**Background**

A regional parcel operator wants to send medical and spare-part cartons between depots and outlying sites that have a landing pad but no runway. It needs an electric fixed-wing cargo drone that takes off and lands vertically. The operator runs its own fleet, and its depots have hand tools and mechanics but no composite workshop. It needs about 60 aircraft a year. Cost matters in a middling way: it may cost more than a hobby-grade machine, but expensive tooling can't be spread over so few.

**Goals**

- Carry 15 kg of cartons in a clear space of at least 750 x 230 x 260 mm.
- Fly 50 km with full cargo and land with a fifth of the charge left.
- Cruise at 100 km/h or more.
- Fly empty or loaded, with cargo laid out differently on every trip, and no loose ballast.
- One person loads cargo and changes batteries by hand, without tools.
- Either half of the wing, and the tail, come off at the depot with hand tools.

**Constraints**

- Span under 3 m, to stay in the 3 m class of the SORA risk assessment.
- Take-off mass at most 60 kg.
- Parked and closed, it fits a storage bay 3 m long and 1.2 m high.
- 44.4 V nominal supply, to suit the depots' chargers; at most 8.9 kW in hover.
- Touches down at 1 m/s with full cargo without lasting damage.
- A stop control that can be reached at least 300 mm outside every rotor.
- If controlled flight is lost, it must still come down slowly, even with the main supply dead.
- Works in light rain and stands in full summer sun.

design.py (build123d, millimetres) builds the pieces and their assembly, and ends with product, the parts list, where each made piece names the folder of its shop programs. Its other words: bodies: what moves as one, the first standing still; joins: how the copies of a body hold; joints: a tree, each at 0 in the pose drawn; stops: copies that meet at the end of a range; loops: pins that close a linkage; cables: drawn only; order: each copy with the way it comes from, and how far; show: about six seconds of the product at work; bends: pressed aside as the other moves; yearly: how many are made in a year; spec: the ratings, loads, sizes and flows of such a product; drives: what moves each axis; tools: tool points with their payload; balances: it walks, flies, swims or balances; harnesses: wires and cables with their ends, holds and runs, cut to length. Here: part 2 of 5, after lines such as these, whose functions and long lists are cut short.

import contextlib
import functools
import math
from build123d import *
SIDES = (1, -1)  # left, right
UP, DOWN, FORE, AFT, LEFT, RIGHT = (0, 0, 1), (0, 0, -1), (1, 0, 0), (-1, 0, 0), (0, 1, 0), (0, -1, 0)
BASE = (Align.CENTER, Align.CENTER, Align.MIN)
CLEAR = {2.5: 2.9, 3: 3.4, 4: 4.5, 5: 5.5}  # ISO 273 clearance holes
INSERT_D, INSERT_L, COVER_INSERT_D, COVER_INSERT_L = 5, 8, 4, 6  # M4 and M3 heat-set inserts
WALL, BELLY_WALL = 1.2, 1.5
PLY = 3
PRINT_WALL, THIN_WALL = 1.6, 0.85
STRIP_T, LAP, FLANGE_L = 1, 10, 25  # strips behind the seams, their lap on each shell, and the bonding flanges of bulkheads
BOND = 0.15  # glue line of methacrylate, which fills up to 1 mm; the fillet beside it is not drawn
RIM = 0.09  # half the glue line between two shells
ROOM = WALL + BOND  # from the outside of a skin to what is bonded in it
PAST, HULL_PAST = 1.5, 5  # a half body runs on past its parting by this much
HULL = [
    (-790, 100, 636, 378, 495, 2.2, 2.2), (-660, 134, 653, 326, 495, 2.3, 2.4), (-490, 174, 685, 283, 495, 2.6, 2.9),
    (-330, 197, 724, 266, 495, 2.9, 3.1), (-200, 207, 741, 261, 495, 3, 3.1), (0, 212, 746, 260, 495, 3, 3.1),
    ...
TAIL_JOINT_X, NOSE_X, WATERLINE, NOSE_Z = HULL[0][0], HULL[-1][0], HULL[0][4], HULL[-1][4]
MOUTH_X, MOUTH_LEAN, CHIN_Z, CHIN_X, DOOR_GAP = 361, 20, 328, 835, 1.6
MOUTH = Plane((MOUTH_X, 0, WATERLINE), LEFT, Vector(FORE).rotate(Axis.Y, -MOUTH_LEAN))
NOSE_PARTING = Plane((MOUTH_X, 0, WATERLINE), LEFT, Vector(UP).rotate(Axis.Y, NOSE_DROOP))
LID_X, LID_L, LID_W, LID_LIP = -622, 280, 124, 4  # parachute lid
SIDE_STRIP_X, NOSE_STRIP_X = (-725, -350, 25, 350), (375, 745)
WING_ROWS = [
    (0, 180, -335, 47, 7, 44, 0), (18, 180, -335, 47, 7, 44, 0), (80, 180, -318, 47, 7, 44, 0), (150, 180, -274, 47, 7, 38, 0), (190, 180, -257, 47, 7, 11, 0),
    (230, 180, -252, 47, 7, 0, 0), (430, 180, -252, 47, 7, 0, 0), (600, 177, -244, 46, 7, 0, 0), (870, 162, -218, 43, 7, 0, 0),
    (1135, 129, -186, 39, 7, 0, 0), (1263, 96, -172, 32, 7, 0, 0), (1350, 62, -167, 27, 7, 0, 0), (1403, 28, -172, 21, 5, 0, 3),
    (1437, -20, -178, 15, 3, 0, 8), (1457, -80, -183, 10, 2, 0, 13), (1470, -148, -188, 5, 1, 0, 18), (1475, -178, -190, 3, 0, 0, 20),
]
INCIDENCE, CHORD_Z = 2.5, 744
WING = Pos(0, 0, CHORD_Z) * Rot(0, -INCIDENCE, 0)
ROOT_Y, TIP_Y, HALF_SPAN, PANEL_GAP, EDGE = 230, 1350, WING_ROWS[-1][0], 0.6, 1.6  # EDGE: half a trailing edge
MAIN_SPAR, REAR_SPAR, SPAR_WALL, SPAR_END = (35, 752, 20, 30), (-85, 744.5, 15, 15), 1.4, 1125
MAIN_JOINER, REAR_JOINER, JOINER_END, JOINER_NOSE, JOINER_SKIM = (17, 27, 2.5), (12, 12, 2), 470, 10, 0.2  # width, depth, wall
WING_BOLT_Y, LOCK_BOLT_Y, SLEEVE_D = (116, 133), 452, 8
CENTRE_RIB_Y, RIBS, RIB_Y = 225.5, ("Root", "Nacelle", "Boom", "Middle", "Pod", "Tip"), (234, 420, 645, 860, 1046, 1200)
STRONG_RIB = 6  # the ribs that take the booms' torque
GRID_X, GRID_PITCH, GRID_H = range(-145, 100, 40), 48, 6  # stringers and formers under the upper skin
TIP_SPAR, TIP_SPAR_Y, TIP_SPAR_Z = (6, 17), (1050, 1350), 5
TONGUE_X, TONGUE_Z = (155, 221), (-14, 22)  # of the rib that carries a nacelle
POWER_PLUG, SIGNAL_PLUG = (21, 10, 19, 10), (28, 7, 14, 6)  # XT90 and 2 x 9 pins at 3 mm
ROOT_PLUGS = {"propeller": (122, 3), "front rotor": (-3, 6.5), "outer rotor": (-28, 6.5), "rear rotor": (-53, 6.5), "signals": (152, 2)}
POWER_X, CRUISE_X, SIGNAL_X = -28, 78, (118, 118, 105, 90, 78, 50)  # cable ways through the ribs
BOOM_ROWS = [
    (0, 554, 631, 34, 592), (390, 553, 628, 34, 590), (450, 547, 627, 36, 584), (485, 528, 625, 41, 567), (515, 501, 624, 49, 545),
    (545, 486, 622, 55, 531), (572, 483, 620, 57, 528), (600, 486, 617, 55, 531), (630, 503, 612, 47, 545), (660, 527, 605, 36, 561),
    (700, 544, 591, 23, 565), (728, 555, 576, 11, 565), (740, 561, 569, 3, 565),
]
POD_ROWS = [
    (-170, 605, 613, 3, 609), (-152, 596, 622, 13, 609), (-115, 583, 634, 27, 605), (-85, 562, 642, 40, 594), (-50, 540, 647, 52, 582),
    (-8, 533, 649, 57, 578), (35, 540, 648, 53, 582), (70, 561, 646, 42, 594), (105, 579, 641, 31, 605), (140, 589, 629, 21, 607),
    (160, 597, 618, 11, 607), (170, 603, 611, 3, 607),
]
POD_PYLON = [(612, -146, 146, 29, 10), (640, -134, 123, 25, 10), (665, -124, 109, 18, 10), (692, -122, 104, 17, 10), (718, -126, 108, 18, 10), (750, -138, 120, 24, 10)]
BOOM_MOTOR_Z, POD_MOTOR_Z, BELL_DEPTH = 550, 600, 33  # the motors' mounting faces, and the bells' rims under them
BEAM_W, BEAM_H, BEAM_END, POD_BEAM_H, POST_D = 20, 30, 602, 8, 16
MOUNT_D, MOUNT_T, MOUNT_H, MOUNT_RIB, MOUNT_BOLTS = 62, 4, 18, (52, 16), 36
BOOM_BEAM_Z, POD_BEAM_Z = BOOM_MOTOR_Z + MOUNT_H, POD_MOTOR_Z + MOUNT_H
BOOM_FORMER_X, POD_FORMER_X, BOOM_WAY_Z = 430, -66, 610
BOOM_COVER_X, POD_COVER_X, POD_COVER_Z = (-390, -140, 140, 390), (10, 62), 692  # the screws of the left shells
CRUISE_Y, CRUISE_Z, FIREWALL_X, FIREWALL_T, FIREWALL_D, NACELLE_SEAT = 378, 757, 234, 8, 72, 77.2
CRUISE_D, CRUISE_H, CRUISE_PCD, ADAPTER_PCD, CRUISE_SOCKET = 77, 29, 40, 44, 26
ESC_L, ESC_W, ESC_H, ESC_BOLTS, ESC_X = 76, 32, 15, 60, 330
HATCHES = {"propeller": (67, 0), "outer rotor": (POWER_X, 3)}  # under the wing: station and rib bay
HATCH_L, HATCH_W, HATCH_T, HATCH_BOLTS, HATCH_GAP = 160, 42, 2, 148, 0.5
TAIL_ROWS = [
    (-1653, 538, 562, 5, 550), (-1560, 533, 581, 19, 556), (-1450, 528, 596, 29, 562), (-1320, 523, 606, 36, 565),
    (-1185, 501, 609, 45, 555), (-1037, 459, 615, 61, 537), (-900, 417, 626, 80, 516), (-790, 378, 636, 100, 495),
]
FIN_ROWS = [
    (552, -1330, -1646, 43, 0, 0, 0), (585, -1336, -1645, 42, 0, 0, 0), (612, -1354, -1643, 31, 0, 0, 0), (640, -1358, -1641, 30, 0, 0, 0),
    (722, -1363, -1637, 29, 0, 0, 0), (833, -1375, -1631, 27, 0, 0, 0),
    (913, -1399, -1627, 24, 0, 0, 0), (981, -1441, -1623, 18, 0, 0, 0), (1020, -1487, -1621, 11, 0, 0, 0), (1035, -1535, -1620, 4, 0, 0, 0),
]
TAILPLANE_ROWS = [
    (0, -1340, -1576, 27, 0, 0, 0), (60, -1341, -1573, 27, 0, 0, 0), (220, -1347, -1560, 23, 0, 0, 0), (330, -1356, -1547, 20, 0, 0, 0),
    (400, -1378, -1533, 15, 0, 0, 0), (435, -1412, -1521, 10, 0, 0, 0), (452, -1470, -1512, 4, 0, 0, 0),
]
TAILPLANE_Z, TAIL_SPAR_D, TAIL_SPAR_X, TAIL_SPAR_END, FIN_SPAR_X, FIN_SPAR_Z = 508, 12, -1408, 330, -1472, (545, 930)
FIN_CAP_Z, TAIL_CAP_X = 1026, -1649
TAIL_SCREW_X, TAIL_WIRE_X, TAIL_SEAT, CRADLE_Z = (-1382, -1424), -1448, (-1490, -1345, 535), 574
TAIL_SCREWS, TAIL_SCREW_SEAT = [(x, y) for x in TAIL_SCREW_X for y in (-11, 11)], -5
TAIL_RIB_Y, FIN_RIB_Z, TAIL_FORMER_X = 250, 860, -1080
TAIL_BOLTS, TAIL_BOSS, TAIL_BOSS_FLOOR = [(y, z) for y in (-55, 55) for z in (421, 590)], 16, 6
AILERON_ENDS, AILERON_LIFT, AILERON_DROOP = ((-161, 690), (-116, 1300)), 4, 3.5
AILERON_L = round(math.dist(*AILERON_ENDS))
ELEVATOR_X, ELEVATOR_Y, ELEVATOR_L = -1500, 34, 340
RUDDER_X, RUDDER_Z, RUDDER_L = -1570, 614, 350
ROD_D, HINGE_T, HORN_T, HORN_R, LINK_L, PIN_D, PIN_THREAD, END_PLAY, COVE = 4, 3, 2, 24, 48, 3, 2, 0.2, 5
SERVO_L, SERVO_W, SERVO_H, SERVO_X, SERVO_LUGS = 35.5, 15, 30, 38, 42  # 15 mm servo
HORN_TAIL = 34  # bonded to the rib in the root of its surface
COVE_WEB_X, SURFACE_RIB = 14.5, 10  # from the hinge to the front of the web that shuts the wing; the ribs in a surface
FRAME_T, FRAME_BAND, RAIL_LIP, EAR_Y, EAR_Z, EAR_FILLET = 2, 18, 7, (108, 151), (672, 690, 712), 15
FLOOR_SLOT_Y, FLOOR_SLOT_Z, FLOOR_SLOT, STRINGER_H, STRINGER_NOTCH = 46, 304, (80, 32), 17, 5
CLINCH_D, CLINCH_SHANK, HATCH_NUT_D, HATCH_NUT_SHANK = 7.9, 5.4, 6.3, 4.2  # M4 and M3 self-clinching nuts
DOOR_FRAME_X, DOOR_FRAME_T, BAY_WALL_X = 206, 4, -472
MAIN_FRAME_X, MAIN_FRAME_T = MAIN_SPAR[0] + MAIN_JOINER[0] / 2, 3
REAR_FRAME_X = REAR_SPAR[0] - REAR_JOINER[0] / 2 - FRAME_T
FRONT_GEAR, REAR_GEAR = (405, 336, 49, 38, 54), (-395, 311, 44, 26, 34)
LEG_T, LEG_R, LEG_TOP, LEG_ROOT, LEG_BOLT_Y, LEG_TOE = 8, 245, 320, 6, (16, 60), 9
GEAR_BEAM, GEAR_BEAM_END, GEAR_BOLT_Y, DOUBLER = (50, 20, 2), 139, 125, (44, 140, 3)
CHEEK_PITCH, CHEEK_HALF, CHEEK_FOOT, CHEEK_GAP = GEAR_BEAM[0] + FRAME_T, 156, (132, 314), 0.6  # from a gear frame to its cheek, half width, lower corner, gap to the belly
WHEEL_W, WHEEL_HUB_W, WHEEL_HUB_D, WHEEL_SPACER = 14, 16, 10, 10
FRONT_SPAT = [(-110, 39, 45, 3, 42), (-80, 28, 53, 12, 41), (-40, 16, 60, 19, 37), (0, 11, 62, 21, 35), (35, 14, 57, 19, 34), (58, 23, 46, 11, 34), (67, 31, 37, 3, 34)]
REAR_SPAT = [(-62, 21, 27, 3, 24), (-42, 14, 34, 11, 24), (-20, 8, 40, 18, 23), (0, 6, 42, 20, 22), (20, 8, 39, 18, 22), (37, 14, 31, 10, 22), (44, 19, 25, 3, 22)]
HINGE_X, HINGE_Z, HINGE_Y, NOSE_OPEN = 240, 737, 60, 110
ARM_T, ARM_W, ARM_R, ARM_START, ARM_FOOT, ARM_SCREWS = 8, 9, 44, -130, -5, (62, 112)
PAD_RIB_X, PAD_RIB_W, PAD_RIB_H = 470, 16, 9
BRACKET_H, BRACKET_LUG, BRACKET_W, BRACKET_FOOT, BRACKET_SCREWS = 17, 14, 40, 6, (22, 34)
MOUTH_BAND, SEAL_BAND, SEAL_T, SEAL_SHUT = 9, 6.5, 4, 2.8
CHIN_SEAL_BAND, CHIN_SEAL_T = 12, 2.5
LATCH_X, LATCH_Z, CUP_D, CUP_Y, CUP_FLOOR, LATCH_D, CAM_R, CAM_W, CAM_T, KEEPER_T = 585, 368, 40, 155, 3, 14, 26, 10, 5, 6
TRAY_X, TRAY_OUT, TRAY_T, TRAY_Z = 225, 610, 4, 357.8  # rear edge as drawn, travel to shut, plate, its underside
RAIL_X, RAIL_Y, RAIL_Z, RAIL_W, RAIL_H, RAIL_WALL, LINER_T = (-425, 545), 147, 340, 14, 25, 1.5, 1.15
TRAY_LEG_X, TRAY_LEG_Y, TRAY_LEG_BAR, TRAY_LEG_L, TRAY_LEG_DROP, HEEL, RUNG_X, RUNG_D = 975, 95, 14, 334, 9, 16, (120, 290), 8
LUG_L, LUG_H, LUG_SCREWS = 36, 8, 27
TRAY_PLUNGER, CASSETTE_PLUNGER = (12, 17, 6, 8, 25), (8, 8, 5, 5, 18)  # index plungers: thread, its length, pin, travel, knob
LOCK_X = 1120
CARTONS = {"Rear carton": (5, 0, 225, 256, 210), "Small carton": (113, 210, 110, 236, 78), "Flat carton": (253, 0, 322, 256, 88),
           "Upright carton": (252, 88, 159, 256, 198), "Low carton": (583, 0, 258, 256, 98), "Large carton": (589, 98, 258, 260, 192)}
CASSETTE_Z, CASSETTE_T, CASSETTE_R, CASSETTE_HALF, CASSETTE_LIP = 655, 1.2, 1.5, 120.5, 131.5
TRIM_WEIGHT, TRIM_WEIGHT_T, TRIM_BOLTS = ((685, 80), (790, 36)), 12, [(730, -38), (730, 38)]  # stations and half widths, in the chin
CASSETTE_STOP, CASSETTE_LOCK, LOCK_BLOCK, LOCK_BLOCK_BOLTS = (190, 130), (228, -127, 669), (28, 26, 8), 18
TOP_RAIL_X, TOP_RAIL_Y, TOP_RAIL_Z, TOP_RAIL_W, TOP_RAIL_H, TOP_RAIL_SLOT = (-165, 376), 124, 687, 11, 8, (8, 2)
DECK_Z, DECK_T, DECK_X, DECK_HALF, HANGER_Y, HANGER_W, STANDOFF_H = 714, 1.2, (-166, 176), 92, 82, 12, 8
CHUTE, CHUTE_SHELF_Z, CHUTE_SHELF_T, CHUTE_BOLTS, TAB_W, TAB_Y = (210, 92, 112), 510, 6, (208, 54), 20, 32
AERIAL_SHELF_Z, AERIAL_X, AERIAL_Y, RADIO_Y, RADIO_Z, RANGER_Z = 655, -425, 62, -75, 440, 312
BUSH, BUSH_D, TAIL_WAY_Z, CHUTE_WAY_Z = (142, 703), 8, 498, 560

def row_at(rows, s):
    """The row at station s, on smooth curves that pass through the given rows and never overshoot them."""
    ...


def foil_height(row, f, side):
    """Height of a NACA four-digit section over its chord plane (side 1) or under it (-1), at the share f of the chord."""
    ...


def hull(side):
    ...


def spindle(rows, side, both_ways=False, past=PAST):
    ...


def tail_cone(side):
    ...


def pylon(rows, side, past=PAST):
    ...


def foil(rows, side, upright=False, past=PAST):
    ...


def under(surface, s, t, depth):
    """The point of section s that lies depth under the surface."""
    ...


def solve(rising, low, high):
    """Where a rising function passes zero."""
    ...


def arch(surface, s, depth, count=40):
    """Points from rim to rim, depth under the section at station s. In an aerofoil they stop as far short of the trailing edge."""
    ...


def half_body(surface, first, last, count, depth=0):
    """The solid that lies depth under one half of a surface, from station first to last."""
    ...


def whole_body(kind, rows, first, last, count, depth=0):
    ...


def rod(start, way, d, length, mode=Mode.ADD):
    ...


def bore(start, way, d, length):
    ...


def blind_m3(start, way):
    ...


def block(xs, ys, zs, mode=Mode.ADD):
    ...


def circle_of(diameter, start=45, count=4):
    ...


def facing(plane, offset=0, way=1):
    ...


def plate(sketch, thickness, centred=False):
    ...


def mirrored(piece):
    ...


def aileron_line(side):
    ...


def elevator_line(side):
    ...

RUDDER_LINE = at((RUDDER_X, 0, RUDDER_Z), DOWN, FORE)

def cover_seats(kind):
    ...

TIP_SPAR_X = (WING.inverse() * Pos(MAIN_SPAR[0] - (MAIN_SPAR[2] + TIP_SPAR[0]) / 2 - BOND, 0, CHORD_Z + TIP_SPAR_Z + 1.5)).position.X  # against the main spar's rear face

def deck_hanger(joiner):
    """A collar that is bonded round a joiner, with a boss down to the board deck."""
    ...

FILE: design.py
def make_rear_deck_hanger():
    return deck_hanger(REAR_JOINER)


def make_boom_cover_post():
    with BuildPart() as part:
        block((-12, 12), (-4.5, 4.5), (BEAM_W / 2 - BOOM_ROWS[0][3], -ROOM))
        bore((0, 0, -ROOM), DOWN, COVER_INSERT_D, COVER_INSERT_L + 3)
    return part.part


def make_pod_cover_post():
    room = half_body(pylon(POD_PYLON, 1, PAST + 1), POD_COVER_Z - 10, POD_COVER_Z + 10, 2, ROOM)
    with BuildPart() as part:
        block((POD_COVER_X[0] - 7, POD_COVER_X[1] + 7), (1, 30), (POD_COVER_Z - 6, POD_COVER_Z + 6))
        add(room, mode=Mode.INTERSECT)
        bore((MAIN_SPAR[0], 0, POD_COVER_Z - 10), UP, POST_D + 0.2, 20)
        for seat in cover_seats("Pod"):
            bore(seat.origin, -seat.z_dir, COVER_INSERT_D, ROOM + COVER_INSERT_L + 3)
    return part.part


def make_hinge_pad():
    """It takes the hinge arms' screws, and two ribs spread their load along the nose."""
    room, deep = (half_body(hull(1), HINGE_X + 30, PAD_RIB_X + 10, 5, depth) for depth in (ROOM, ROOM + PAD_RIB_H))
    foot, first, last = HINGE_Z + ARM_FOOT, HINGE_X + ARM_SCREWS[0] - 12, HINGE_X + ARM_SCREWS[1] + 12
    with BuildPart() as part:
        for side in SIDES:
            block((last, PAD_RIB_X), (side * HINGE_Y - PAD_RIB_W / 2, side * HINGE_Y + PAD_RIB_W / 2), (foot - 30, foot + 30))
        add(deep, mode=Mode.SUBTRACT)
        block((first, last), (-HINGE_Y - 12, HINGE_Y + 12), (foot, foot + 30))
        add(room, mode=Mode.INTERSECT)
        block((first, last), (12 - HINGE_Y, HINGE_Y - 12), (foot, foot + 10), Mode.SUBTRACT)
        for x in ARM_SCREWS:
            for side in SIDES:
                bore((HINGE_X + x, side * HINGE_Y, foot), UP, INSERT_D, INSERT_L + 2)
    return part.part


@functools.cache
def make_left_latch_cup():
    outside = Pos(-LATCH_X, 0, -LATCH_Z) * half_body(hull(-1), LATCH_X - 40, LATCH_X + 40, 4)
    with BuildPart() as part:
        rod((0, CUP_Y, 0), LEFT, CUP_D - 0.2, 40)
        add(outside, mode=Mode.INTERSECT)
        bore((0, CUP_Y + CUP_FLOOR, 0), LEFT, CUP_D - 3, 40)
        bore((0, CUP_Y, 0), LEFT, LATCH_D + 0.2, CUP_FLOOR)
    return part.part


def make_right_latch_cup():
    return mirrored(make_left_latch_cup())


NUT_PLATE_Z = TAIL_SEAT[2] + 2


def make_tail_block():
    """A cradle in the tail cone that takes the fin spar and reaches down to the tailplane."""
    first, last, seat = TAIL_SEAT[0] + 4, TAIL_SEAT[1] - 4, TAIL_SEAT[2] - 0.3
    outside, room = half_body(tail_cone(1), first, last, 5, ROOM), half_body(tail_cone(1), first - 2, last + 2, 5, ROOM + PRINT_WALL)
    tailplane = Plane.XZ * Pos(0, TAILPLANE_Z) * foil_outline(TAILPLANE_ROWS, 0.5, -0.1)
    with BuildPart() as part:
        add(outside)
        split(bisect_by=Plane.XZ, keep=Keep.BOTTOM)
        split(bisect_by=Plane.XY.offset(CRADLE_Z), keep=Keep.BOTTOM)
        add(room, mode=Mode.SUBTRACT)
        with BuildSketch(Plane.XY.offset(TAILPLANE_Z + 2)):
            with Locations(((first + last) / 2, 0)):
                Ellipse((last - first) / 2 - 1, 19)
            split(bisect_by=Plane.XZ, keep=Keep.BOTTOM)
        extrude(amount=seat - TAILPLANE_Z - 2)
        mirror(about=Plane.XZ)
        extrude(tailplane, 30, both=True, mode=Mode.SUBTRACT)
        for x, y in TAIL_SCREWS:
            rod((x, y, NUT_PLATE_Z), DOWN, 9, 3)
        rod((FIN_SPAR_X, 0, seat - 1), UP, TAIL_SPAR_D + 5, 36)
        bore((FIN_SPAR_X, 0, FIN_SPAR_Z[0]), UP, TAIL_SPAR_D + 0.2, 80)
        bore((TAIL_WIRE_X, 0, TAILPLANE_Z), UP, 12, 35)
        for x, y in TAIL_SCREWS:
            bore((x, y, TAILPLANE_Z), UP, CLEAR[4], 35)
    return part.part


def make_fin_cap():
    return whole_body(foil, FIN_ROWS, FIN_CAP_Z + BOND, FIN_ROWS[-1][0], 5)


def make_tail_cap():
    return whole_body(spindle, TAIL_ROWS, TAIL_ROWS[0][0], TAIL_CAP_X - BOND, 2)


def make_tailplane_block():
    outline = foil_outline(TAILPLANE_ROWS, 20)
    with BuildPart() as part:
        extrude(Plane.XZ * outline, 18, both=True)
        block((TAIL_SCREW_X[1] - 8, TAIL_SCREW_X[0] + 8), (-20, 20), (-20, 20), Mode.INTERSECT)
        bore((TAIL_SPAR_X, -20, 0), LEFT, TAIL_SPAR_D + 0.2, 40)
        for x, y in TAIL_SCREWS:
            bore((x, y, -20), UP, CLEAR[4], 40)
            bore((x, y, TAIL_SCREW_SEAT), DOWN, 9.5, 20)
    return part.part


def control_surface(rows, line, out, first, last):
    """A hollow wedge with a round nose, from first to last along its hinge line."""
    ends = []
    for z in (first, last):
        hinge = (line * Pos(0, 0, out * z)).position
        row = row_at(rows, hinge.Z if rows is FIN_ROWS else abs(hinge.Y))
        f = (row[0] - hinge.X) / (row[0] - row[1])
        ends.append((z, (foil_height(row, f, 1) + foil_height(row, f, -1)) / 2 - 0.3, hinge.X - row[1]))
    with BuildPart() as part:
        for z, r, chord in ends:
            with BuildSketch(Plane.XY.offset(z)):
                with BuildLine():
                    ThreePointArc((0, -r), (r, 0), (0, r))
                    Polyline((0, r), (-chord, EDGE), (-chord, -EDGE), (0, -r))
                make_face()
        loft(ruled=True)
        for z, r, chord in ends:
            front, back = (r - (r - EDGE) * x / chord - THIN_WALL for x in (ROD_D, chord - 10))
            with BuildSketch(Plane.XY.offset(z)):
                Polygon((-ROD_D, front), (10 - chord, back), (10 - chord, -back), (-ROD_D, -front), align=None)
        loft(ruled=True, mode=Mode.SUBTRACT)
        middle = (first + last) / 2
        for bay in ((first + SURFACE_RIB, middle - SURFACE_RIB / 2), (middle + SURFACE_RIB / 2, last - SURFACE_RIB)):  # the nose is hollow between three ribs
            for z in bay:
                r, chord = row_at(ends, z)
                nose, back = r - THIN_WALL, r - (r - EDGE) * (ROD_D + 1) / chord - THIN_WALL - 0.2
                with BuildSketch(Plane.XY.offset(z)):
                    with BuildLine():
                        ThreePointArc((0, -nose), (nose, 0), (0, nose))
                        Polyline((0, nose), (-ROD_D - 1, back), (-ROD_D - 1, -back), (0, -nose))
                    make_face()
            loft(ruled=True, mode=Mode.SUBTRACT)
        if first == SURFACE_START:  # the horn's rib; behind it the end stays open for powder and water
            _, r, chord = ends[0]
            half = [(-x, r - (r - EDGE) * x / chord - THIN_WALL / 2) for x in (0, HORN_TAIL + 3)]
            with BuildSketch(Plane.XY.offset(first)):
                Polygon(*half, *((x, -y) for x, y in half[::-1]), align=None)
            extrude(amount=PRINT_WALL)
        bore((0, 0, first), UP, ROD_D + 0.2, last - first)
    return part.part


SURFACE_START = 0.5 + HORN_T
MID_HINGE = HINGE_T / 2 + END_PLAY


def make_inner_aileron():
    return control_surface(WING_ROWS, aileron_line(-1), 1, SURFACE_START, AILERON_L / 2 - MID_HINGE)


def make_outer_aileron():
    return control_surface(WING_ROWS, aileron_line(-1), 1, AILERON_L / 2 + MID_HINGE, AILERON_L - 0.5)


def make_elevator():
    return control_surface(TAILPLANE_ROWS, elevator_line(-1), 1, SURFACE_START, ELEVATOR_L - 0.5)


def make_rudder():
    return control_surface(FIN_ROWS, RUDDER_LINE, -1, SURFACE_START, RUDDER_L - 0.5)


LEG_FACE = WHEEL_HUB_W / 2 + WHEEL_SPACER  # from the middle of a wheel


def spat(rows, wheel_d):
    """The fairing of a left wheel, flat where it lies against the leg."""
    first, last, axle = rows[0][0], rows[-1][0], wheel_d / 2
    outside, room = whole_body(spindle, rows, first, last, 12), whole_body(spindle, rows, first + 12, last - 6, 10, PRINT_WALL)
    with BuildPart() as part:
        add(outside)
        split(bisect_by=Plane.XZ.offset(LEG_FACE - 0.1), keep=Keep.BOTTOM)
        add(room.split(Plane.XZ.offset(LEG_FACE - 2), Keep.BOTTOM), mode=Mode.SUBTRACT)
        block((-axle - 2, axle + 2), (-WHEEL_HUB_W / 2 - 1, WHEEL_HUB_W / 2 + 1), (0, axle), Mode.SUBTRACT)
        rod((0, 0.5 - LEG_FACE + 1, axle), LEFT, WHEEL_HUB_D + 4, WHEEL_SPACER - 2.5)
        bore((0, 0, axle), RIGHT, WHEEL_HUB_D + 0.2, LEG_FACE)
    return part.part


@functools.cache
def make_left_front_spat():
    return spat(FRONT_SPAT, FRONT_GEAR[4])


def make_right_front_spat():
    return mirrored(make_left_front_spat())


@functools.cache
def make_left_rear_spat():
    return spat(REAR_SPAT, REAR_GEAR[4])


def make_right_rear_spat():
    return mirrored(make_left_rear_spat())


def make_tray_stop():
    with BuildPart() as part:
        Box(TRAY_X - TRAY_OUT - RAIL_X[0], RAIL_W - RAIL_WALL - LINER_T, RAIL_H - 2 * (RAIL_WALL + LINER_T) - 0.3)
    return part.part


def make_lock_keeper():
    with BuildPart() as part:
        Cone(18, 9, RAIL_Z + 3 - CHIN_Z, align=BASE)
        Cylinder(TRAY_PLUNGER[2] / 2 + 0.4, 40, mode=Mode.SUBTRACT)
    return part.part


# ---------------------------------------------------------------- seam strips and skin stiffeners

WATER = Plane.XY.offset(WATERLINE)
LEFT_SEAM = ((hull(1), 0), (hull(-1), 1))  # the two surfaces that meet, each with the t of its rim


def beside_seam(surface, rim, parting, s, lap, depth):
    """The point of section s that lies depth under the surface and lap from the parting plane."""
    way = math.copysign(1, (surface(s, 0.5) - parting.origin).dot(parting.z_dir))
    t = solve(lambda u: way * (under(surface, s, abs(rim - u), depth) - parting.origin).dot(parting.z_dir) - lap, 0, 0.4)
    return under(surface, s, abs(rim - t), depth)


def seam_strip(halves, parting, first, last, lap=LAP):
    """It is bonded into one shell, and the other is located and bonded on it."""
    sections = []
    for k in range(21):
        s = first + RIM + (last - first - 2 * RIM) * k / 20
        across_seam = [(half, d) for half, laps in zip(halves, ((lap, lap / 2, 1), (1, lap / 2, lap))) for d in laps]
        outer, inner = ([beside_seam(*half, parting, s, d, depth) for half, d in across_seam] for depth in (WALL + RIM, WALL + RIM + STRIP_T))
        sections.append(Face(Wire.make_polygon(outer + inner[::-1])))
    with BuildPart() as part:
        loft(sections)
    return part.part


def strip_y(x):
    return min(beside_seam(*half, WATER, x, LAP, ROOM + STRIP_T).Y for half in LEFT_SEAM)


@functools.cache
def side_strip(k):
    """Its forks set the frames at their stations."""
    first, last = SIDE_STRIP_X[k:k + 2]
    strip = seam_strip(LEFT_SEAM, WATER, first, last)
    with BuildPart() as part:
        add(strip)
        for x, thickness in [*FLOOR_FRAMES, (BAY_WALL_X, PLY)]:
            for prong in (x - 1.1, x + thickness + 1.1) * (first < x < last):
                block((prong - 1, prong + 1), (strip_y(prong) - 6, strip_y(prong) + 0.8), (WATERLINE - LAP + 2, WATERLINE + LAP - 2))
    return part.part


def make_left_rear_strip():
    return side_strip(0)


def make_right_rear_strip():
    return mirrored(side_strip(0))


def make_left_middle_strip():
    return side_strip(1)


def make_right_middle_strip():
    return mirrored(side_strip(1))


def make_left_front_strip():
    return side_strip(2)


def make_right_front_strip():
    return mirrored(side_strip(2))


@functools.cache
def make_left_nose_strip():
    return seam_strip(LEFT_SEAM, NOSE_PARTING, *NOSE_STRIP_X)


def make_right_nose_strip():
    return mirrored(make_left_nose_strip())


def cone_strip(crown, front):
    ends = (TAIL_FORMER_X + PLY, TAIL_JOINT_X - FLANGE_L) if front else (FIN_ROWS[0][1], TAIL_FORMER_X)
    return seam_strip(((tail_cone(1), int(crown)), (tail_cone(-1), 1 - crown)), Plane.XZ, *ends)


def make_front_crown_strip():
    return cone_strip(True, True)


def make_rear_crown_strip():
    return cone_strip(True, False)


def make_front_keel_strip():
    return cone_strip(False, True)


def make_rear_keel_strip():
    return cone_strip(False, False)


def edge_strip(rows, first, last):
    """Behind the seam of a leading edge."""
    return seam_strip([(foil(rows, side), 0) for side in SIDES], Plane.XY, first, last, round(row_at(rows, last)[2] / 5.5, 1))


def make_fin_strip():
    return edge_strip(FIN_ROWS, FIN_ROWS[3][0], FIN_ROWS[7][0])


def make_tailplane_strip():
    return edge_strip(TAILPLANE_ROWS, 20, TAILPLANE_ROWS[4][0] - 20)


@functools.cache
def make_left_edge_strip():
    return edge_strip(WING_ROWS, RIB_Y[4] + PLY / 2, TIP_Y - 14)


def make_right_edge_strip():
    return mirrored(make_left_edge_strip())


GRID_BAYS = {  # first and last span station, rear edge
    "root": (ROOT_Y + 24, CRUISE_Y - FRAME_T / 2, -165), "boom": (RIB_Y[1] + PLY / 2, RIB_Y[2] - STRONG_RIB / 2, -165),
    "middle": (RIB_Y[2] + STRONG_RIB / 2, RIB_Y[3] - PLY / 2, -95), "pod": (RIB_Y[3] + PLY / 2, RIB_Y[4] - PLY / 2, -95),
}


def grid_section(y, rear):
    """A band under the upper skin, with a foot on each spar. Its front end dips into the edge strip."""
    top = foil(WING_ROWS, 1)

    def inside(x, depth):
        return under(top, y, solve(lambda t: x - under(top, y, t, depth).X, 0.05, 1), depth)

    def foot(x, z, width, depth):
        corners = [(WING.inverse() * Pos(x + end * (width / 2 - 2), y, z + depth / 2 + BOND)).position for end in (-1, 1)]
        return [inside(x - width / 2 - 1.5, ROOM + 3), *corners, inside(x + width / 2 + 1.5, ROOM + 3)]

    edge = top(y, 0).X
    upper = [inside(edge - 26 + (rear - edge + 26) * k / 12, WALL + RIM) for k in range(13)]
    lower = [inside(x, ROOM + GRID_H) for x in (rear, -100) if rear < -100] + foot(*REAR_SPAR) + [inside(x, ROOM + GRID_H) for x in (-70, -25, 19)]
    lower += foot(*MAIN_SPAR) + [inside(x, ROOM + GRID_H) for x in (52, edge - 65, edge - 40)] + [inside(edge - 20, ROOM + 4), inside(edge - 8, ROOM + 2.5)]
    lower += [inside(edge - d, ROOM + STRIP_T / 2) for d in (7, 13)]
    return Face(Wire([Edge.make_spline(upper), *Wire.make_polygon([upper[-1], *lower, upper[0]], close=False).edges()]))


@functools.cache
def skin_grid(bay):
    """It ties the upper skin to both spars, and parts it into fields that are too small to buckle."""
    first, last, rear = GRID_BAYS[bay]
    count, strip = round((last - first) / GRID_PITCH), edge_strip(WING_ROWS, first, last)
    with BuildPart() as part:
        loft([grid_section(y, rear) for y in (first + BOND, (first + last) / 2, last - BOND)])
        with BuildSketch():
            with Locations(*((x, (first + last) / 2) for x in GRID_X)):
                Rectangle(STRIP_T, last - first)
            with Locations(*((0, first + (last - first) * k / count) for k in range(1, count))):
                Rectangle(400, STRIP_T)
        extrude(amount=40, both=True, mode=Mode.INTERSECT)
        add(strip)
    return part.part


def make_left_root_grid():
    return skin_grid("root")


def make_right_root_grid():
    return mirrored(skin_grid("root"))


def make_left_boom_grid():
    return skin_grid("boom")


def make_right_boom_grid():
    return mirrored(skin_grid("boom"))


def make_left_middle_grid():
    return skin_grid("middle")


def make_right_middle_grid():
    return mirrored(skin_grid("middle"))


def make_left_pod_grid():
    return skin_grid("pod")


def make_right_pod_grid():
    return mirrored(skin_grid("pod"))


# ---------------------------------------------------------------- frames, ribs and shelves

def ring(plane, thickness, depth=ROOM, halves=(hull(1), hull(-1))):
    """The outline, on that plane, of a plate that lies depth under the skin."""
    def cut(surface, t, face):
        x = face.origin.X
        for _ in range(4):
            point = under(surface, x, t, depth)
            x -= (point - face.origin).dot(face.z_dir) / face.z_dir.X
        return Vector(*tuple(face.to_local_coords(point))[:2])

    centre = (cut(halves[0], 0.5, plane) + cut(halves[1], 0.5, plane)) / 2
    a, b = ([min((cut(half, 0.02 + 0.96 * k / 24, facing(plane, d)) for d in (0, thickness)), key=lambda p: (p - centre).length) for k in range(25)] for half in halves)
    face = Face(Wire([Edge.make_spline(a), Edge.make_line(a[-1], b[0]), Edge.make_spline(b), Edge.make_line(b[-1], a[0])]))
    return face if face.normal_at().Z > 0 else -face


def both_sides(ys, zs, mode=Mode.ADD):
    with Locations(*((side * (ys[0] + ys[1]) / 2, (zs[0] + zs[1]) / 2) for side in SIDES)):
        Rectangle(ys[1] - ys[0], zs[1] - zs[0], mode=mode)


def holes_at(points, d):
    with Locations(*points):
        Circle(d / 2, mode=Mode.SUBTRACT)


def strip_notches(x, thickness):
    both_sides((min(strip_y(x), strip_y(x + thickness)) - 0.1, 300), (WATERLINE - LAP - 0.3, WATERLINE + LAP + 0.3), Mode.SUBTRACT)


def rail_notches():
    both_sides((0, RAIL_Y + 0.15), (RAIL_Z - 0.1, RAIL_Z + RAIL_H + 0.15), Mode.SUBTRACT)


def bay_frame(x, top_rail=True, crown=None, spar=None, top=None, holes=(), thickness=FRAME_T):
    """A ring round the cargo bay, with a floor web and notches for the rails. With a spar it is open above, and two ears reach up to the joiner."""
    plane, rail_low, rail_high = Plane.YZ.offset(x), TOP_RAIL_Z - TOP_RAIL_H / 2, TOP_RAIL_Z + TOP_RAIL_H / 2
    outside = ring(plane, thickness)
    with BuildSketch() as bay:
        add(ring(plane, thickness, ROOM + FRAME_BAND))
        both_sides((0, 300), (RAIL_Z, crown or 900), Mode.INTERSECT)
        both_sides((RAIL_Y - RAIL_W + 1, 300), (RAIL_Z, RAIL_Z + RAIL_H + RAIL_LIP), Mode.SUBTRACT)
        if top_rail:
            both_sides((TOP_RAIL_Y - 1, 300), (CASSETTE_Z if crown else rail_low - 8, 900), Mode.SUBTRACT)
    with BuildSketch() as frame:
        add(outside)
        add(bay.sketch, mode=Mode.SUBTRACT)
        if spar or top:
            both_sides((0, 300), (top or EAR_Z[0], 900), Mode.SUBTRACT)
        for side in SIDES * bool(spar):
            ear = [(168, EAR_Z[0]), (EAR_Y[1], EAR_Z[1]), (EAR_Y[1], spar[1] + 9), (EAR_Y[0], spar[1] + 9), (EAR_Y[0], EAR_Z[2] + 12), (TOP_RAIL_Y - 1, EAR_Z[2]), (TOP_RAIL_Y - 1, EAR_Z[0]), (160, 650), (185, 610)]
            Polygon(*[(side * y, z) for y, z in ear][::side], align=None)
            fillet(frame.vertices().sort_by_distance((side * EAR_Y[1], EAR_Z[1]))[0], EAR_FILLET)
            holes_at([(side * y, spar[1]) for y in WING_BOLT_Y], CLEAR[5])
        rail_notches()
        if top_rail:
            both_sides((0, TOP_RAIL_Y + TOP_RAIL_W + 0.15), (rail_low - 0.1, rail_high + 0.15), Mode.SUBTRACT)
        with Locations(*((side * FLOOR_SLOT_Y, FLOOR_SLOT_Z) for side in SIDES)):
            SlotOverall(*FLOOR_SLOT, mode=Mode.SUBTRACT)
        strip_notches(x, thickness)
        for points, d in holes:
            holes_at(points, d)
    return plate(frame.sketch, thickness)


GEAR_BOLTS = [(side * GEAR_BOLT_Y, LEG_TOP + GEAR_BEAM[1] / 2) for side in SIDES]
FRONT_FRAME_X = FRONT_GEAR[0] - GEAR_BEAM[0] / 2 - FRAME_T
GEAR_FRAME_X = REAR_GEAR[0] + GEAR_BEAM[0] / 2
FLOOR_FRAMES = [(x, FRAME_T) for x in (GEAR_FRAME_X, REAR_FRAME_X, FRONT_FRAME_X)] + [(MAIN_FRAME_X, MAIN_FRAME_T), (DOOR_FRAME_X, DOOR_FRAME_T)]
BRACKET_Y = HINGE_Y - ARM_T / 2 - 1
BRACKET_BOLTS = [(side * (BRACKET_Y - d), HINGE_Z) for side in SIDES for d in BRACKET_SCREWS]
LOCK_BOLTS = [(CASSETTE_LOCK[1], CASSETTE_LOCK[2] + side * LOCK_BLOCK_BOLTS / 2) for side in SIDES]


def make_front_gear_frame():
    return bay_frame(FRONT_FRAME_X, False, top=RAIL_Z + RAIL_H + RAIL_LIP, holes=[(GEAR_BOLTS, CLEAR[5])])


def make_door_frame():
    return bay_frame(DOOR_FRAME_X, crown=DECK_Z + 3, holes=[(BRACKET_BOLTS, CLINCH_SHANK), ([BUSH], BUSH_D), (LOCK_BOLTS, CLEAR[3])], thickness=DOOR_FRAME_T)


def make_main_spar_frame():
    return bay_frame(MAIN_FRAME_X, spar=MAIN_SPAR, thickness=MAIN_FRAME_T)

def make_rear_spar_frame():
    return bay_frame(REAR_FRAME_X, spar=REAR_SPAR)


def make_rear_gear_frame():
    return bay_frame(GEAR_FRAME_X, False, holes=[(GEAR_BOLTS, CLEAR[5])])


def gear_cheek(x):
    """The half frame on a gear beam's other face. It and the frame pass the wheels' drag into the tray rails as a couple."""
    half = [CHEEK_FOOT, (CHEEK_HALF, RAIL_Z - 2), (CHEEK_HALF, RAIL_Z + RAIL_H + RAIL_LIP)]
    with BuildSketch() as cheek:
        Polygon(*half, *((-y, z) for y, z in half[::-1]), align=None)
        add(ring(Plane.YZ.offset(x), FRAME_T, WALL + CHEEK_GAP), mode=Mode.INTERSECT)
        both_sides((0, RAIL_Y - RAIL_W + 1), (RAIL_Z, 900), Mode.SUBTRACT)
        rail_notches()
        holes_at(GEAR_BOLTS, CLEAR[5])
    return plate(cheek.sketch, FRAME_T)


def make_front_gear_cheek():
    return gear_cheek(FRONT_FRAME_X + CHEEK_PITCH)


def make_rear_gear_cheek():
    return gear_cheek(GEAR_FRAME_X - CHEEK_PITCH)


def make_floor_stringer():
    """A comb that drops over the lower edges of the frames' floor slots, and holds the frames square."""
    low = FLOOR_SLOT_Z - FLOOR_SLOT[1] / 2 - STRINGER_NOTCH
    with BuildSketch() as comb:
        with Locations((GEAR_FRAME_X - 8, low)):
            Rectangle(FRONT_FRAME_X + FRAME_T - GEAR_FRAME_X + 16, STRINGER_H, align=Align.MIN)
        for x, thickness in FLOOR_FRAMES:
            with Locations((x - 0.1, low)):
                Rectangle(thickness + 0.2, STRINGER_NOTCH + 0.1, align=Align.MIN, mode=Mode.SUBTRACT)
    return plate(comb.sketch, PLY)


def lining(first, last, depth, halves=(hull(1), hull(-1))):
    """The solid that lies depth under the skin between two near stations."""
    return Solid.make_loft([(Plane.YZ.offset(x) * ring(Plane.YZ.offset(x), 0, depth, halves)).outer_wire() for x in (first, last)], True)


def gear_flange(face, way):
    """An angle that spreads the push of a gear frame over the belly."""
    start = face + way * BOND
    with BuildPart() as part:
        add(lining(start, start + way * FLANGE_L, WALL + RIM))
        add(lining(start + way * PRINT_WALL, start + way * (FLANGE_L + 1), ROOM + PRINT_WALL), mode=Mode.SUBTRACT)
        add(lining(start - way, start + way * FLANGE_L, ROOM + 10), mode=Mode.SUBTRACT)
        split(bisect_by=Plane.XY.offset(RAIL_Z - 2), keep=Keep.BOTTOM)
    return part.part


def make_front_gear_flange():
    return gear_flange(FRONT_FRAME_X, -1)


def make_rear_gear_flange():
    return gear_flange(GEAR_FRAME_X + FRAME_T, 1)


def tab_slots(z, thickness):
    both_sides((TAB_Y - TAB_W / 2 - 0.1, TAB_Y + TAB_W / 2 + 0.1), (z - 0.1, z + thickness + 0.1), Mode.SUBTRACT)


def make_bay_wall():
    with BuildSketch() as wall:
        add(ring(Plane.YZ.offset(BAY_WALL_X), PLY))
        holes_at([(-72, 580), (72, 580), (85, 430)], 100)
        holes_at([(-72, 360)], 70)
        holes_at([(0, TAIL_WAY_Z), (0, CHUTE_WAY_Z)], 22)
        tab_slots(CHUTE_SHELF_Z, CHUTE_SHELF_T)
        tab_slots(AERIAL_SHELF_Z, PLY)
        strip_notches(BAY_WALL_X, PLY)
    return plate(wall.sketch, PLY)


def tail_joint(way, halves):
    """A bulkhead with a flange that laps under the skin, ahead of the joint (way 1) or behind it. Four blocks lead the bolts' pull into the flange."""
    plane, middle = Plane.YZ.offset(TAIL_JOINT_X), Vector(0, TAIL_WAY_Z)
    window = ring(plane, 0, ROOM + FRAME_BAND, halves)
    with BuildSketch(plane) as bosses:
        for bolt in TAIL_BOLTS:
            SlotCenterPoint(Vector(bolt) + (Vector(bolt) - middle).normalized() * 20, bolt, TAIL_BOSS)
    with BuildPart() as room:
        add(lining(TAIL_JOINT_X + way * FRAME_T, TAIL_JOINT_X + way * (FLANGE_L + 1), ROOM + PRINT_WALL, halves))
        with BuildSketch(plane):
            add(window)
            both_sides((0, 200), (TAIL_WAY_Z - 11, CHUTE_SHELF_Z + way * CHUTE_SHELF_T + 6), Mode.SUBTRACT)
        extrude(amount=FRAME_T + 1, both=True)
        extrude(bosses.sketch, TAIL_BOSS, both=True, mode=Mode.SUBTRACT)
    with BuildPart() as part:
        add(lining(TAIL_JOINT_X, TAIL_JOINT_X + way * FLANGE_L, ROOM, halves))
        add(room.part, mode=Mode.SUBTRACT)
        for grow, mode in ((4, Mode.ADD), (0.2, Mode.SUBTRACT)):  # a sleeve for the plug
            with BuildSketch(plane):
                with Locations(middle):
                    Rectangle(SIGNAL_PLUG[0] + grow, SIGNAL_PLUG[1] + grow)
            extrude(amount=way * 8, mode=mode)
        with BuildSketch(plane.offset(way * TAIL_BOSS_FLOOR)):  # pockets for the heads in front and the nuts behind
            with Locations(*TAIL_BOLTS):
                Circle(4.8) if way > 0 else RegularPolygon(4.1, 6, major_radius=False)
        extrude(amount=way * (TAIL_BOSS - TAIL_BOSS_FLOOR), mode=Mode.SUBTRACT)
        for y, z in TAIL_BOLTS:
            bore((TAIL_JOINT_X, y, z), (way, 0, 0), CLEAR[5], TAIL_BOSS)
        for side in SIDES * (way > 0):
            block((TAIL_JOINT_X, TAIL_JOINT_X + FRAME_T), (side * (TAB_Y - TAB_W / 2 - 0.1), side * (TAB_Y + TAB_W / 2 + 0.1)), (CHUTE_SHELF_Z - 0.1, CHUTE_SHELF_Z + CHUTE_SHELF_T + 0.1), Mode.SUBTRACT)
    return part.part


def make_tail_bulkhead():
    return tail_joint(1, (hull(1), hull(-1)))


def make_tail_root_frame():
    return tail_joint(-1, (tail_cone(1), tail_cone(-1)))


def make_tail_former():
    with BuildSketch() as former:
        add(ring(Plane.YZ.offset(TAIL_FORMER_X), PLY, halves=(tail_cone(1), tail_cone(-1))))
        mid = row_at(TAIL_ROWS, TAIL_FORMER_X)[3]
        holes_at([(0, round(mid))], 16)
        holes_at([(0, round(mid) + side * 38) for side in SIDES], 48)
    return plate(former.sketch, PLY)


def fairing_former(rows, x, beam_z, beam_h, hole_z, hole_d, gate=0):
    halves = [spindle(rows, side) for side in SIDES]
    with BuildSketch() as former:
        add(ring(Plane.YZ.offset(x - PLY / 2), PLY, halves=halves))
        with Locations((0, beam_z + beam_h / 2)):
            Rectangle(BEAM_W + 0.25, beam_h + 0.25, mode=Mode.SUBTRACT)
        holes_at([(0, hole_z)], hole_d)
        if gate:  # the motor's leads lift out toward the cover
            with Locations((50, hole_z)):
                Rectangle(100, gate, mode=Mode.SUBTRACT)
            holes_at([(side * (BEAM_W + 1), beam_z + beam_h / 2) for side in SIDES], 14)  # for the cooling air
        both_sides((0, 100), (0, beam_z - MOUNT_H - BELL_DEPTH + 4), Mode.SUBTRACT)
    return plate(former.sketch, PLY, True)


def make_boom_former():
    return fairing_former(BOOM_ROWS, BOOM_FORMER_X, BOOM_BEAM_Z, BEAM_H, BOOM_WAY_Z, 18, 6)


def make_pod_former():
    return fairing_former(POD_ROWS, POD_FORMER_X, POD_BEAM_Z, POD_BEAM_H, POD_BEAM_Z - 24, 34)


def make_parachute_shelf():
    first, last = TAIL_JOINT_X + FRAME_T - LID_X, BAY_WALL_X - LID_X
    with BuildPart() as part:
        block((first, last), (-TAB_Y - TAB_W / 2, TAB_Y + TAB_W / 2), (0, CHUTE_SHELF_T))
        for side in SIDES:
            block((first - FRAME_T + 0.2, last + PLY), (side * TAB_Y - TAB_W / 2, side * TAB_Y + TAB_W / 2), (0, CHUTE_SHELF_T))
        with GridLocations(*CHUTE_BOLTS, 2, 2):
            Hole(CLEAR[5] / 2)
        Hole(20)
    return part.part


def make_aerial_shelf():
    with BuildPart() as part:
        block((PLY, AERIAL_X - BAY_WALL_X + 30), (-AERIAL_Y - 27, AERIAL_Y + 27), (0, PLY))
        for side in SIDES:
            block((0, PLY), (side * TAB_Y - TAB_W / 2, side * TAB_Y + TAB_W / 2), (0, PLY))
        block((0, 28), (-15, 15), (0, PLY), Mode.SUBTRACT)
    return part.part


def horseshoe(offset_from_mouth, thickness, depth, band):
    """A flat band round the mouth, down to the chin."""
    plane = facing(MOUTH, offset_from_mouth)
    with BuildSketch() as frame:
        add(ring(plane, thickness, depth))
        add(ring(plane, thickness, depth + band), mode=Mode.SUBTRACT)
        both_sides((0, 300), (-400, (CHIN_Z + 4 - WATERLINE) / math.cos(math.radians(MOUTH_LEAN))), Mode.SUBTRACT)
    return plate(frame.sketch, thickness)


def make_mouth_frame():
    return horseshoe(-PLY, PLY, ROOM, MOUTH_BAND)


def make_nose_frame():
    return horseshoe(SEAL_SHUT, PLY, ROOM, MOUTH_BAND)


def make_mouth_seal():
    return horseshoe(0, SEAL_T, ROOM + 1.5, SEAL_BAND)


def make_chin_seal():
    belly, level = hull(-1), CHIN_Z + DOOR_GAP / 2
    first, tip = MOUTH_X + (WATERLINE - CHIN_Z) * math.tan(math.radians(MOUTH_LEAN)), solve(lambda x: row_at(HULL, x)[2] - level, MOUTH_X, NOSE_X)
    edge = [belly(x, solve(lambda t: level - belly(x, t).Z, 0, 0.5)) for x in (tip - (tip - first) * (k / 12) ** 2.5 for k in range(12, 0, -1))]
    with BuildSketch() as seal:
        with BuildLine():
            outer = Spline(*((p.X, p.Y) for p in edge), (tip, 0), *((p.X, -p.Y) for p in edge[::-1]))
            inner = Spline(*(outer @ (k / 40) + (outer % (k / 40)).rotate(Axis.Z, 90) * CHIN_SEAL_BAND for k in range(41)))
            Line(outer @ 0, inner @ 0)
            Line(outer @ 1, inner @ 1)
        make_face()
        split(bisect_by=Plane.YZ.offset(first + 0.5))
    return plate(seal.sketch, CHIN_SEAL_T)


def make_chin_floor():
    belly, edge = hull(-1), []
    for x in range(FRONT_GEAR[0] + 35, CHIN_X - 34, 20):
        point = under(belly, x, solve(lambda t: CHIN_Z - PLY - under(belly, x, t, ROOM).Z, 0, 0.5), ROOM)
        edge.append((point.X, point.Y))
    with BuildSketch() as floor:
        with BuildLine():
            right, left = Spline(*edge), Spline(*((x, -y) for x, y in edge))
            Line(right @ 0, left @ 0)
            Line(right @ 1, left @ 1)
        make_face()
        holes_at([(510, -70), (510, 70)], 90)
        holes_at(TRIM_BOLTS, CLEAR[5])
    return plate(floor.sketch, PLY)


KEEPER_X = TRAY_X - TRAY_OUT + LOCK_X


def make_trim_weight():
    """It stays in for good, so that the aircraft flies home empty with nothing added."""
    with BuildSketch() as weight:
        Polygon(*((x, -y) for x, y in TRIM_WEIGHT), *TRIM_WEIGHT[::-1], align=None)
        fillet(weight.vertices(), 8)
        holes_at([(KEEPER_X, 0)], 37)
        holes_at(TRIM_BOLTS, CLEAR[5])
    return plate(weight.sketch, TRIM_WEIGHT_T)


def foil_outline(rows, s, depth=ROOM):
    """The outline depth under an aerofoil at station s, laid flat: x along the chord, y up."""
    a, b = ([Vector(p.X, p.Z) for p in arch(foil(rows, side), s, depth)[2:-1]] for side in SIDES)
    face = Face(Wire([Edge.make_spline(a), Edge.make_line(a[-1], b[-1]), Edge.make_spline(b[::-1]), Edge.make_line(b[0], a[0])]))
    return face if face.normal_at().Z > 0 else -face


WAY_Z = 6.5  # the cable ways over the chord plane


def spar_holes(sizes):
    for (x, z, *_), size in zip((MAIN_SPAR, REAR_SPAR), sizes):
        middle = (WING.inverse() * Pos(x, 0, z)).position
        with Locations((middle.X, middle.Z)):
            Rectangle(size[0] + 0.25, size[1] + 0.25, rotation=-INCIDENCE, mode=Mode.SUBTRACT)


def plug_size(use):
    return SIGNAL_PLUG if use == "signals" else POWER_PLUG


def wing_rib(y, signal_x, spars, thickness):
    row, outline = row_at(WING_ROWS, y), foil_outline(WING_ROWS, y + thickness / 2)
    (x0, y0), (x1, y1) = AILERON_ENDS
    at_joint = y <= RIB_Y[0]
    with BuildSketch() as rib:
        add(outline)
        if y > y0:  # it ends at the web ahead of the aileron
            split(bisect_by=Plane.YZ.offset(x0 + (x1 - x0) * (y - y0) / (y1 - y0) + COVE_WEB_X + 0.2))
        spar_holes(spars)
        for x, d in [(POWER_X, 24), (4, 20), (-58, 16), (signal_x, 16)] * (not at_joint) + [(CRUISE_X, 20), (-120, 16)] * (y < y0):
            holes_at([(x, WAY_Z)], min(d, round(row[2]) - 16))
        for use, place in ROOT_PLUGS.items() if at_joint else ():
            with Locations(place):
                Rectangle(plug_size(use)[0] + 0.25, plug_size(use)[1] + 0.25, mode=Mode.SUBTRACT)
        if y > SPAR_END:  # the tip spar passes through it, and the edge strip ahead of it
            with Locations((TIP_SPAR_X, TIP_SPAR_Z)):
                Rectangle(TIP_SPAR[0] + 0.25, TIP_SPAR[1] + 0.25, rotation=-INCIDENCE, mode=Mode.SUBTRACT)
            split(bisect_by=Plane.YZ.offset(round(row[0]) - 12), keep=Keep.BOTTOM)
    return plate(rib.sketch, thickness, True)


def make_motor_rib():
    """It takes a cruise motor's pull and weight from the nacelle to both spars."""
    outline, hatch_x = foil_outline(WING_ROWS, CRUISE_Y), HATCHES["propeller"][0]
    with BuildSketch() as rib:
        add(outline)
        split(bisect_by=Plane.YZ.offset(REAR_SPAR[0] - 16))
        with Locations((sum(TONGUE_X) / 2, sum(TONGUE_Z) / 2)):
            RectangleRounded(TONGUE_X[1] - TONGUE_X[0], TONGUE_Z[1] - TONGUE_Z[0], 3)
        spar_holes((MAIN_SPAR[2:], REAR_SPAR[2:]))
        with Locations((POWER_X, WAY_Z)):
            SlotOverall(80, 28, mode=Mode.SUBTRACT)
        holes_at([(SIGNAL_X[0], WAY_Z)], 16)
        for width, top in ((HATCH_W + 14, -12), (ESC_W + 2, 0)):  # over the hatch frame and the controller's leads
            with Locations((hatch_x, top - 15)):
                RectangleRounded(width, 30, 2, mode=Mode.SUBTRACT)
    return plate(rib.sketch, FRAME_T, True)


def make_tip_spar():
    with BuildPart() as part:
        Box(TIP_SPAR_Y[1] - TIP_SPAR_Y[0], TIP_SPAR[1], TIP_SPAR[0])
    return part.part


def panel_rib(k):
    return wing_rib(RIB_Y[k], SIGNAL_X[k], (MAIN_SPAR[2:], REAR_SPAR[2:]) * (RIB_Y[k] < SPAR_END), STRONG_RIB if RIBS[k] == "Boom" else PLY)


def make_centre_rib():
    return wing_rib(CENTRE_RIB_Y, SIGNAL_X[0], (MAIN_JOINER, REAR_JOINER), STRONG_RIB)


def make_root_rib():
    return panel_rib(0)


def make_nacelle_rib():
    return panel_rib(1)


def make_boom_rib():
    return panel_rib(2)


def make_middle_rib():
    return panel_rib(3)


def make_pod_rib():
    return panel_rib(4)


def make_tip_rib():
    return panel_rib(5)


def tail_rib(rows, s, hinge_x, spar_x):
    outline = foil_outline(rows, s + PLY / 2)
    with BuildSketch() as rib:
        add(outline)
        split(bisect_by=Plane.YZ.offset(hinge_x + 14))
        split(bisect_by=Plane.YZ.offset(round(row_at(rows, s)[0]) - 9), keep=Keep.BOTTOM)  # the edge strip passes ahead of it
        holes_at([(spar_x, 0)], TAIL_SPAR_D + 0.2)
    return plate(rib.sketch, PLY, True)


def make_tailplane_rib():
    return tail_rib(TAILPLANE_ROWS, TAIL_RIB_Y, ELEVATOR_X, TAIL_SPAR_X)


def make_fin_rib():
    return tail_rib(FIN_ROWS, FIN_RIB_Z, RUDDER_X, FIN_SPAR_X)


HATCH_SCREWS = [(end * HATCH_BOLTS / 2, 0) for end in SIDES]
ESC_SCREWS = [(end * ESC_BOLTS / 2, 0) for end in SIDES]


def make_hatch_frame():
    with BuildSketch() as frame:
        Rectangle(RIB_Y[1] - RIB_Y[0] - PLY - 0.2, HATCH_W + 10)
        RectangleRounded(HATCH_BOLTS - 14, ESC_W + 4, 4, mode=Mode.SUBTRACT)
        holes_at(HATCH_SCREWS, HATCH_NUT_SHANK)
    return plate(frame.sketch, FRAME_T)


def make_controller_hatch():
    """It carries a motor controller, and gives its heat to the air under the wing."""
    with BuildSketch() as hatch:
        RectangleRounded(HATCH_L, HATCH_W, 6)
        holes_at(HATCH_SCREWS + ESC_SCREWS, CLEAR[3])
    return plate(hatch.sketch, HATCH_T)


END_RIB = HINGE_T / 2 - 0.5 + END_PLAY  # the middle of a hinge rib, beyond the end of its surface


def skin_height(rows, side, line, points):
    """From a hinge line's plane to the inside of a skin, at the nearest of some points (x, z)."""
    surface, heights = foil(rows, side), []
    for x, z in points:
        p = (line * Pos(x, 0, z)).position
        s, level = (p.Z, p.Y) if rows is FIN_ROWS else (abs(p.Y), p.Z)
        heights.append(under(surface, s, solve(lambda t: p.X - under(surface, s, t, ROOM).X, 0.1, 1), WALL + RIM).Z - level)
    return min(heights, key=abs)


def cove_web(first, last):
    """It shuts the wing ahead of an aileron, against twist and rain."""
    line, cuts = aileron_line(-1), [first + (last - first) * k / 4 for k in range(5)]
    lower, upper = ([(z, skin_height(WING_ROWS, side, line, [(COVE_WEB_X - PLY, z), (COVE_WEB_X, z)])) for z in cuts] for side in (-1, 1))
    with BuildSketch() as web:
        Polygon(*lower, *upper[::-1], align=None)
    return plate(web.sketch, PLY, True)


def make_inner_cove_web():
    return cove_web(SURFACE_START, (AILERON_L - HINGE_T) / 2 - BOND)


def make_outer_cove_web():
    return cove_web((AILERON_L + HINGE_T) / 2 + BOND, AILERON_L - 0.5)


HINGE_BORE = ROD_D + 0.2


def hinge_rib(rows, line, z, servo=False, length=40):
    """A bearing for the hinge rod, square to it; the inner one also carries the servo."""
    cuts = [-7 + (LINK_L + 25 if servo else length) * k / 4 for k in range(5)]
    edges = [[(x, skin_height(rows, side, line, [(x, z - HINGE_T / 2), (x, z + HINGE_T / 2)])) for x in cuts] for side in SIDES]
    with BuildSketch() as rib:
        with BuildLine():
            upper, lower = Spline(*edges[0]), Spline(*edges[1])
            Line(upper @ 0, lower @ 0)
            Line(upper @ 1, lower @ 1)
        make_face()
        holes_at([(0, 0)], HINGE_BORE)
        if servo:
            with Locations((SERVO_X, 0)):
                Rectangle(SERVO_L + 0.3, SERVO_W + 0.3, mode=Mode.SUBTRACT)
            holes_at([(SERVO_X + side * SERVO_LUGS / 2, 0) for side in SIDES], CLEAR[2.5])
    return plate(rib.sketch, HINGE_T, True)


def make_aileron_servo_rib():
    return hinge_rib(WING_ROWS, aileron_line(-1), -END_RIB, True)


def make_aileron_middle_hinge():
    return hinge_rib(WING_ROWS, aileron_line(-1), AILERON_L / 2, length=48)


def make_aileron_outer_hinge():
    return hinge_rib(WING_ROWS, aileron_line(-1), AILERON_L + END_RIB)


def make_elevator_servo_rib():
    return hinge_rib(TAILPLANE_ROWS, elevator_line(-1), -END_RIB, True)


def make_elevator_outer_hinge():
    return hinge_rib(TAILPLANE_ROWS, elevator_line(-1), ELEVATOR_L + END_RIB)


def make_rudder_servo_rib():
    return hinge_rib(FIN_ROWS, RUDDER_LINE, END_RIB, True)


def make_rudder_upper_hinge():
    return hinge_rib(FIN_ROWS, RUDDER_LINE, -RUDDER_L - END_RIB)


# ---------------------------------------------------------------- sheet metal and plate

def make_control_horn():
    with BuildSketch() as horn:
        Polygon((0, 5), (-HORN_TAIL, 2), (-HORN_TAIL, -2), (-14, -5), (-4, -HORN_R), (4, -HORN_R), (-1.5, -13), (-1.5, 0), align=None)
        Circle(5.5)
        with Locations((0, -HORN_R)):
            Circle(4.2)
        holes_at([(0, 0)], ROD_D + 0.1)
        holes_at([(0, -HORN_R)], PIN_THREAD)
    return plate(horn.sketch, HORN_T, True)


def make_control_link():
    with BuildSketch() as link:
        SlotCenterToCenter(LINK_L, 7)
        holes_at([(side * LINK_L / 2, 0) for side in SIDES], PIN_D + 0.1)
    return plate(link.sketch, HORN_T, True)


def make_firewall():
    """A cruise motor's base plate, which comes out of the nacelle with it."""
    with BuildPart() as part:
        with BuildSketch():
            Circle(FIREWALL_D / 2)
            holes_at([(0, 0)], 22)
            holes_at(circle_of(CRUISE_PCD), CLEAR[4])
            holes_at(circle_of(2 * CRUISE_SOCKET, 90)[:3], 14)  # behind the motor's vents
            with Locations((CRUISE_SOCKET + 7, 0)):
                RectangleRounded(25, 24, 2, mode=Mode.SUBTRACT)  # for three bullet plugs
        extrude(amount=FIREWALL_T / 2, both=True)
        for x, y in circle_of(FIREWALL_D):
            blind_m3((x, y, 0), (-x, -y, 0))
    return part.part


LOCK_BLOCK_BACK = DOOR_FRAME_X + DOOR_FRAME_T - CASSETTE_LOCK[0]


def make_cassette_lock_block():
    length, height, thickness = LOCK_BLOCK
    with BuildPart() as part:
        with BuildSketch() as lug:
            with Locations((LOCK_BLOCK_BACK + length / 2, 0)):
                Rectangle(length, height)
            fillet(lug.vertices().group_by(Axis.X)[-1], 6)
            holes_at([(0, 0)], CASSETTE_PLUNGER[0])
        extrude(amount=thickness / 2, both=True)
        for side in SIDES:
            blind_m3((LOCK_BLOCK_BACK, side * LOCK_BLOCK_BOLTS / 2, 0), FORE)
    return part.part


def leg(gear):
    """A tapered spring leg, rolled to a quarter circle."""
    _, foot, top_width, foot_width, wheel_d = gear
    level, toe = LEG_TOP - LEG_T / 2, wheel_d / 2 - LEG_TOE
    with BuildPart() as part:
        with BuildSketch(Plane.YZ):
            with Locations((foot - LEG_R, level - LEG_R)):
                Circle(LEG_R + LEG_T / 2)
                Circle(LEG_R - LEG_T / 2, mode=Mode.SUBTRACT)
                Rectangle(2 * LEG_R, 2 * LEG_R, align=Align.MIN, mode=Mode.INTERSECT)
            with Locations((LEG_ROOT, LEG_TOP - LEG_T)):
                Rectangle(foot - LEG_R - LEG_ROOT, LEG_T, align=Align.MIN)
            with Locations((foot - LEG_T / 2, toe)):
                Rectangle(LEG_T, level - LEG_R - toe, align=Align.MIN)
        extrude(amount=top_width, both=True)
        with BuildSketch(Plane.XZ):
            half = [(foot_width / 2, toe), (foot_width / 2, level - LEG_R), (top_width / 2, LEG_TOP - LEG_T), (top_width / 2, LEG_TOP + 1)]
            Polygon(*half, *((-x, z) for x, z in half[::-1]), align=None)
        extrude(amount=-2 * foot, mode=Mode.INTERSECT)
        for y in LEG_BOLT_Y:
            bore((0, y, LEG_TOP), DOWN, 5, LEG_T)
        bore((0, foot - LEG_T, wheel_d / 2), LEFT, CLEAR[5], 2 * LEG_T)
    return part.part


def make_front_leg():
    return leg(FRONT_GEAR)


def make_rear_leg():
    return leg(REAR_GEAR)


LUG_Y = TRAY_LEG_Y + 1 + BRACKET_LUG / 2
LUG_BOLTS = [(TRAY_LEG_X + end * LUG_SCREWS / 2, side * LUG_Y) for side in SIDES for end in SIDES]
STRAP_Y = CARTONS["Upright carton"][3] / 2
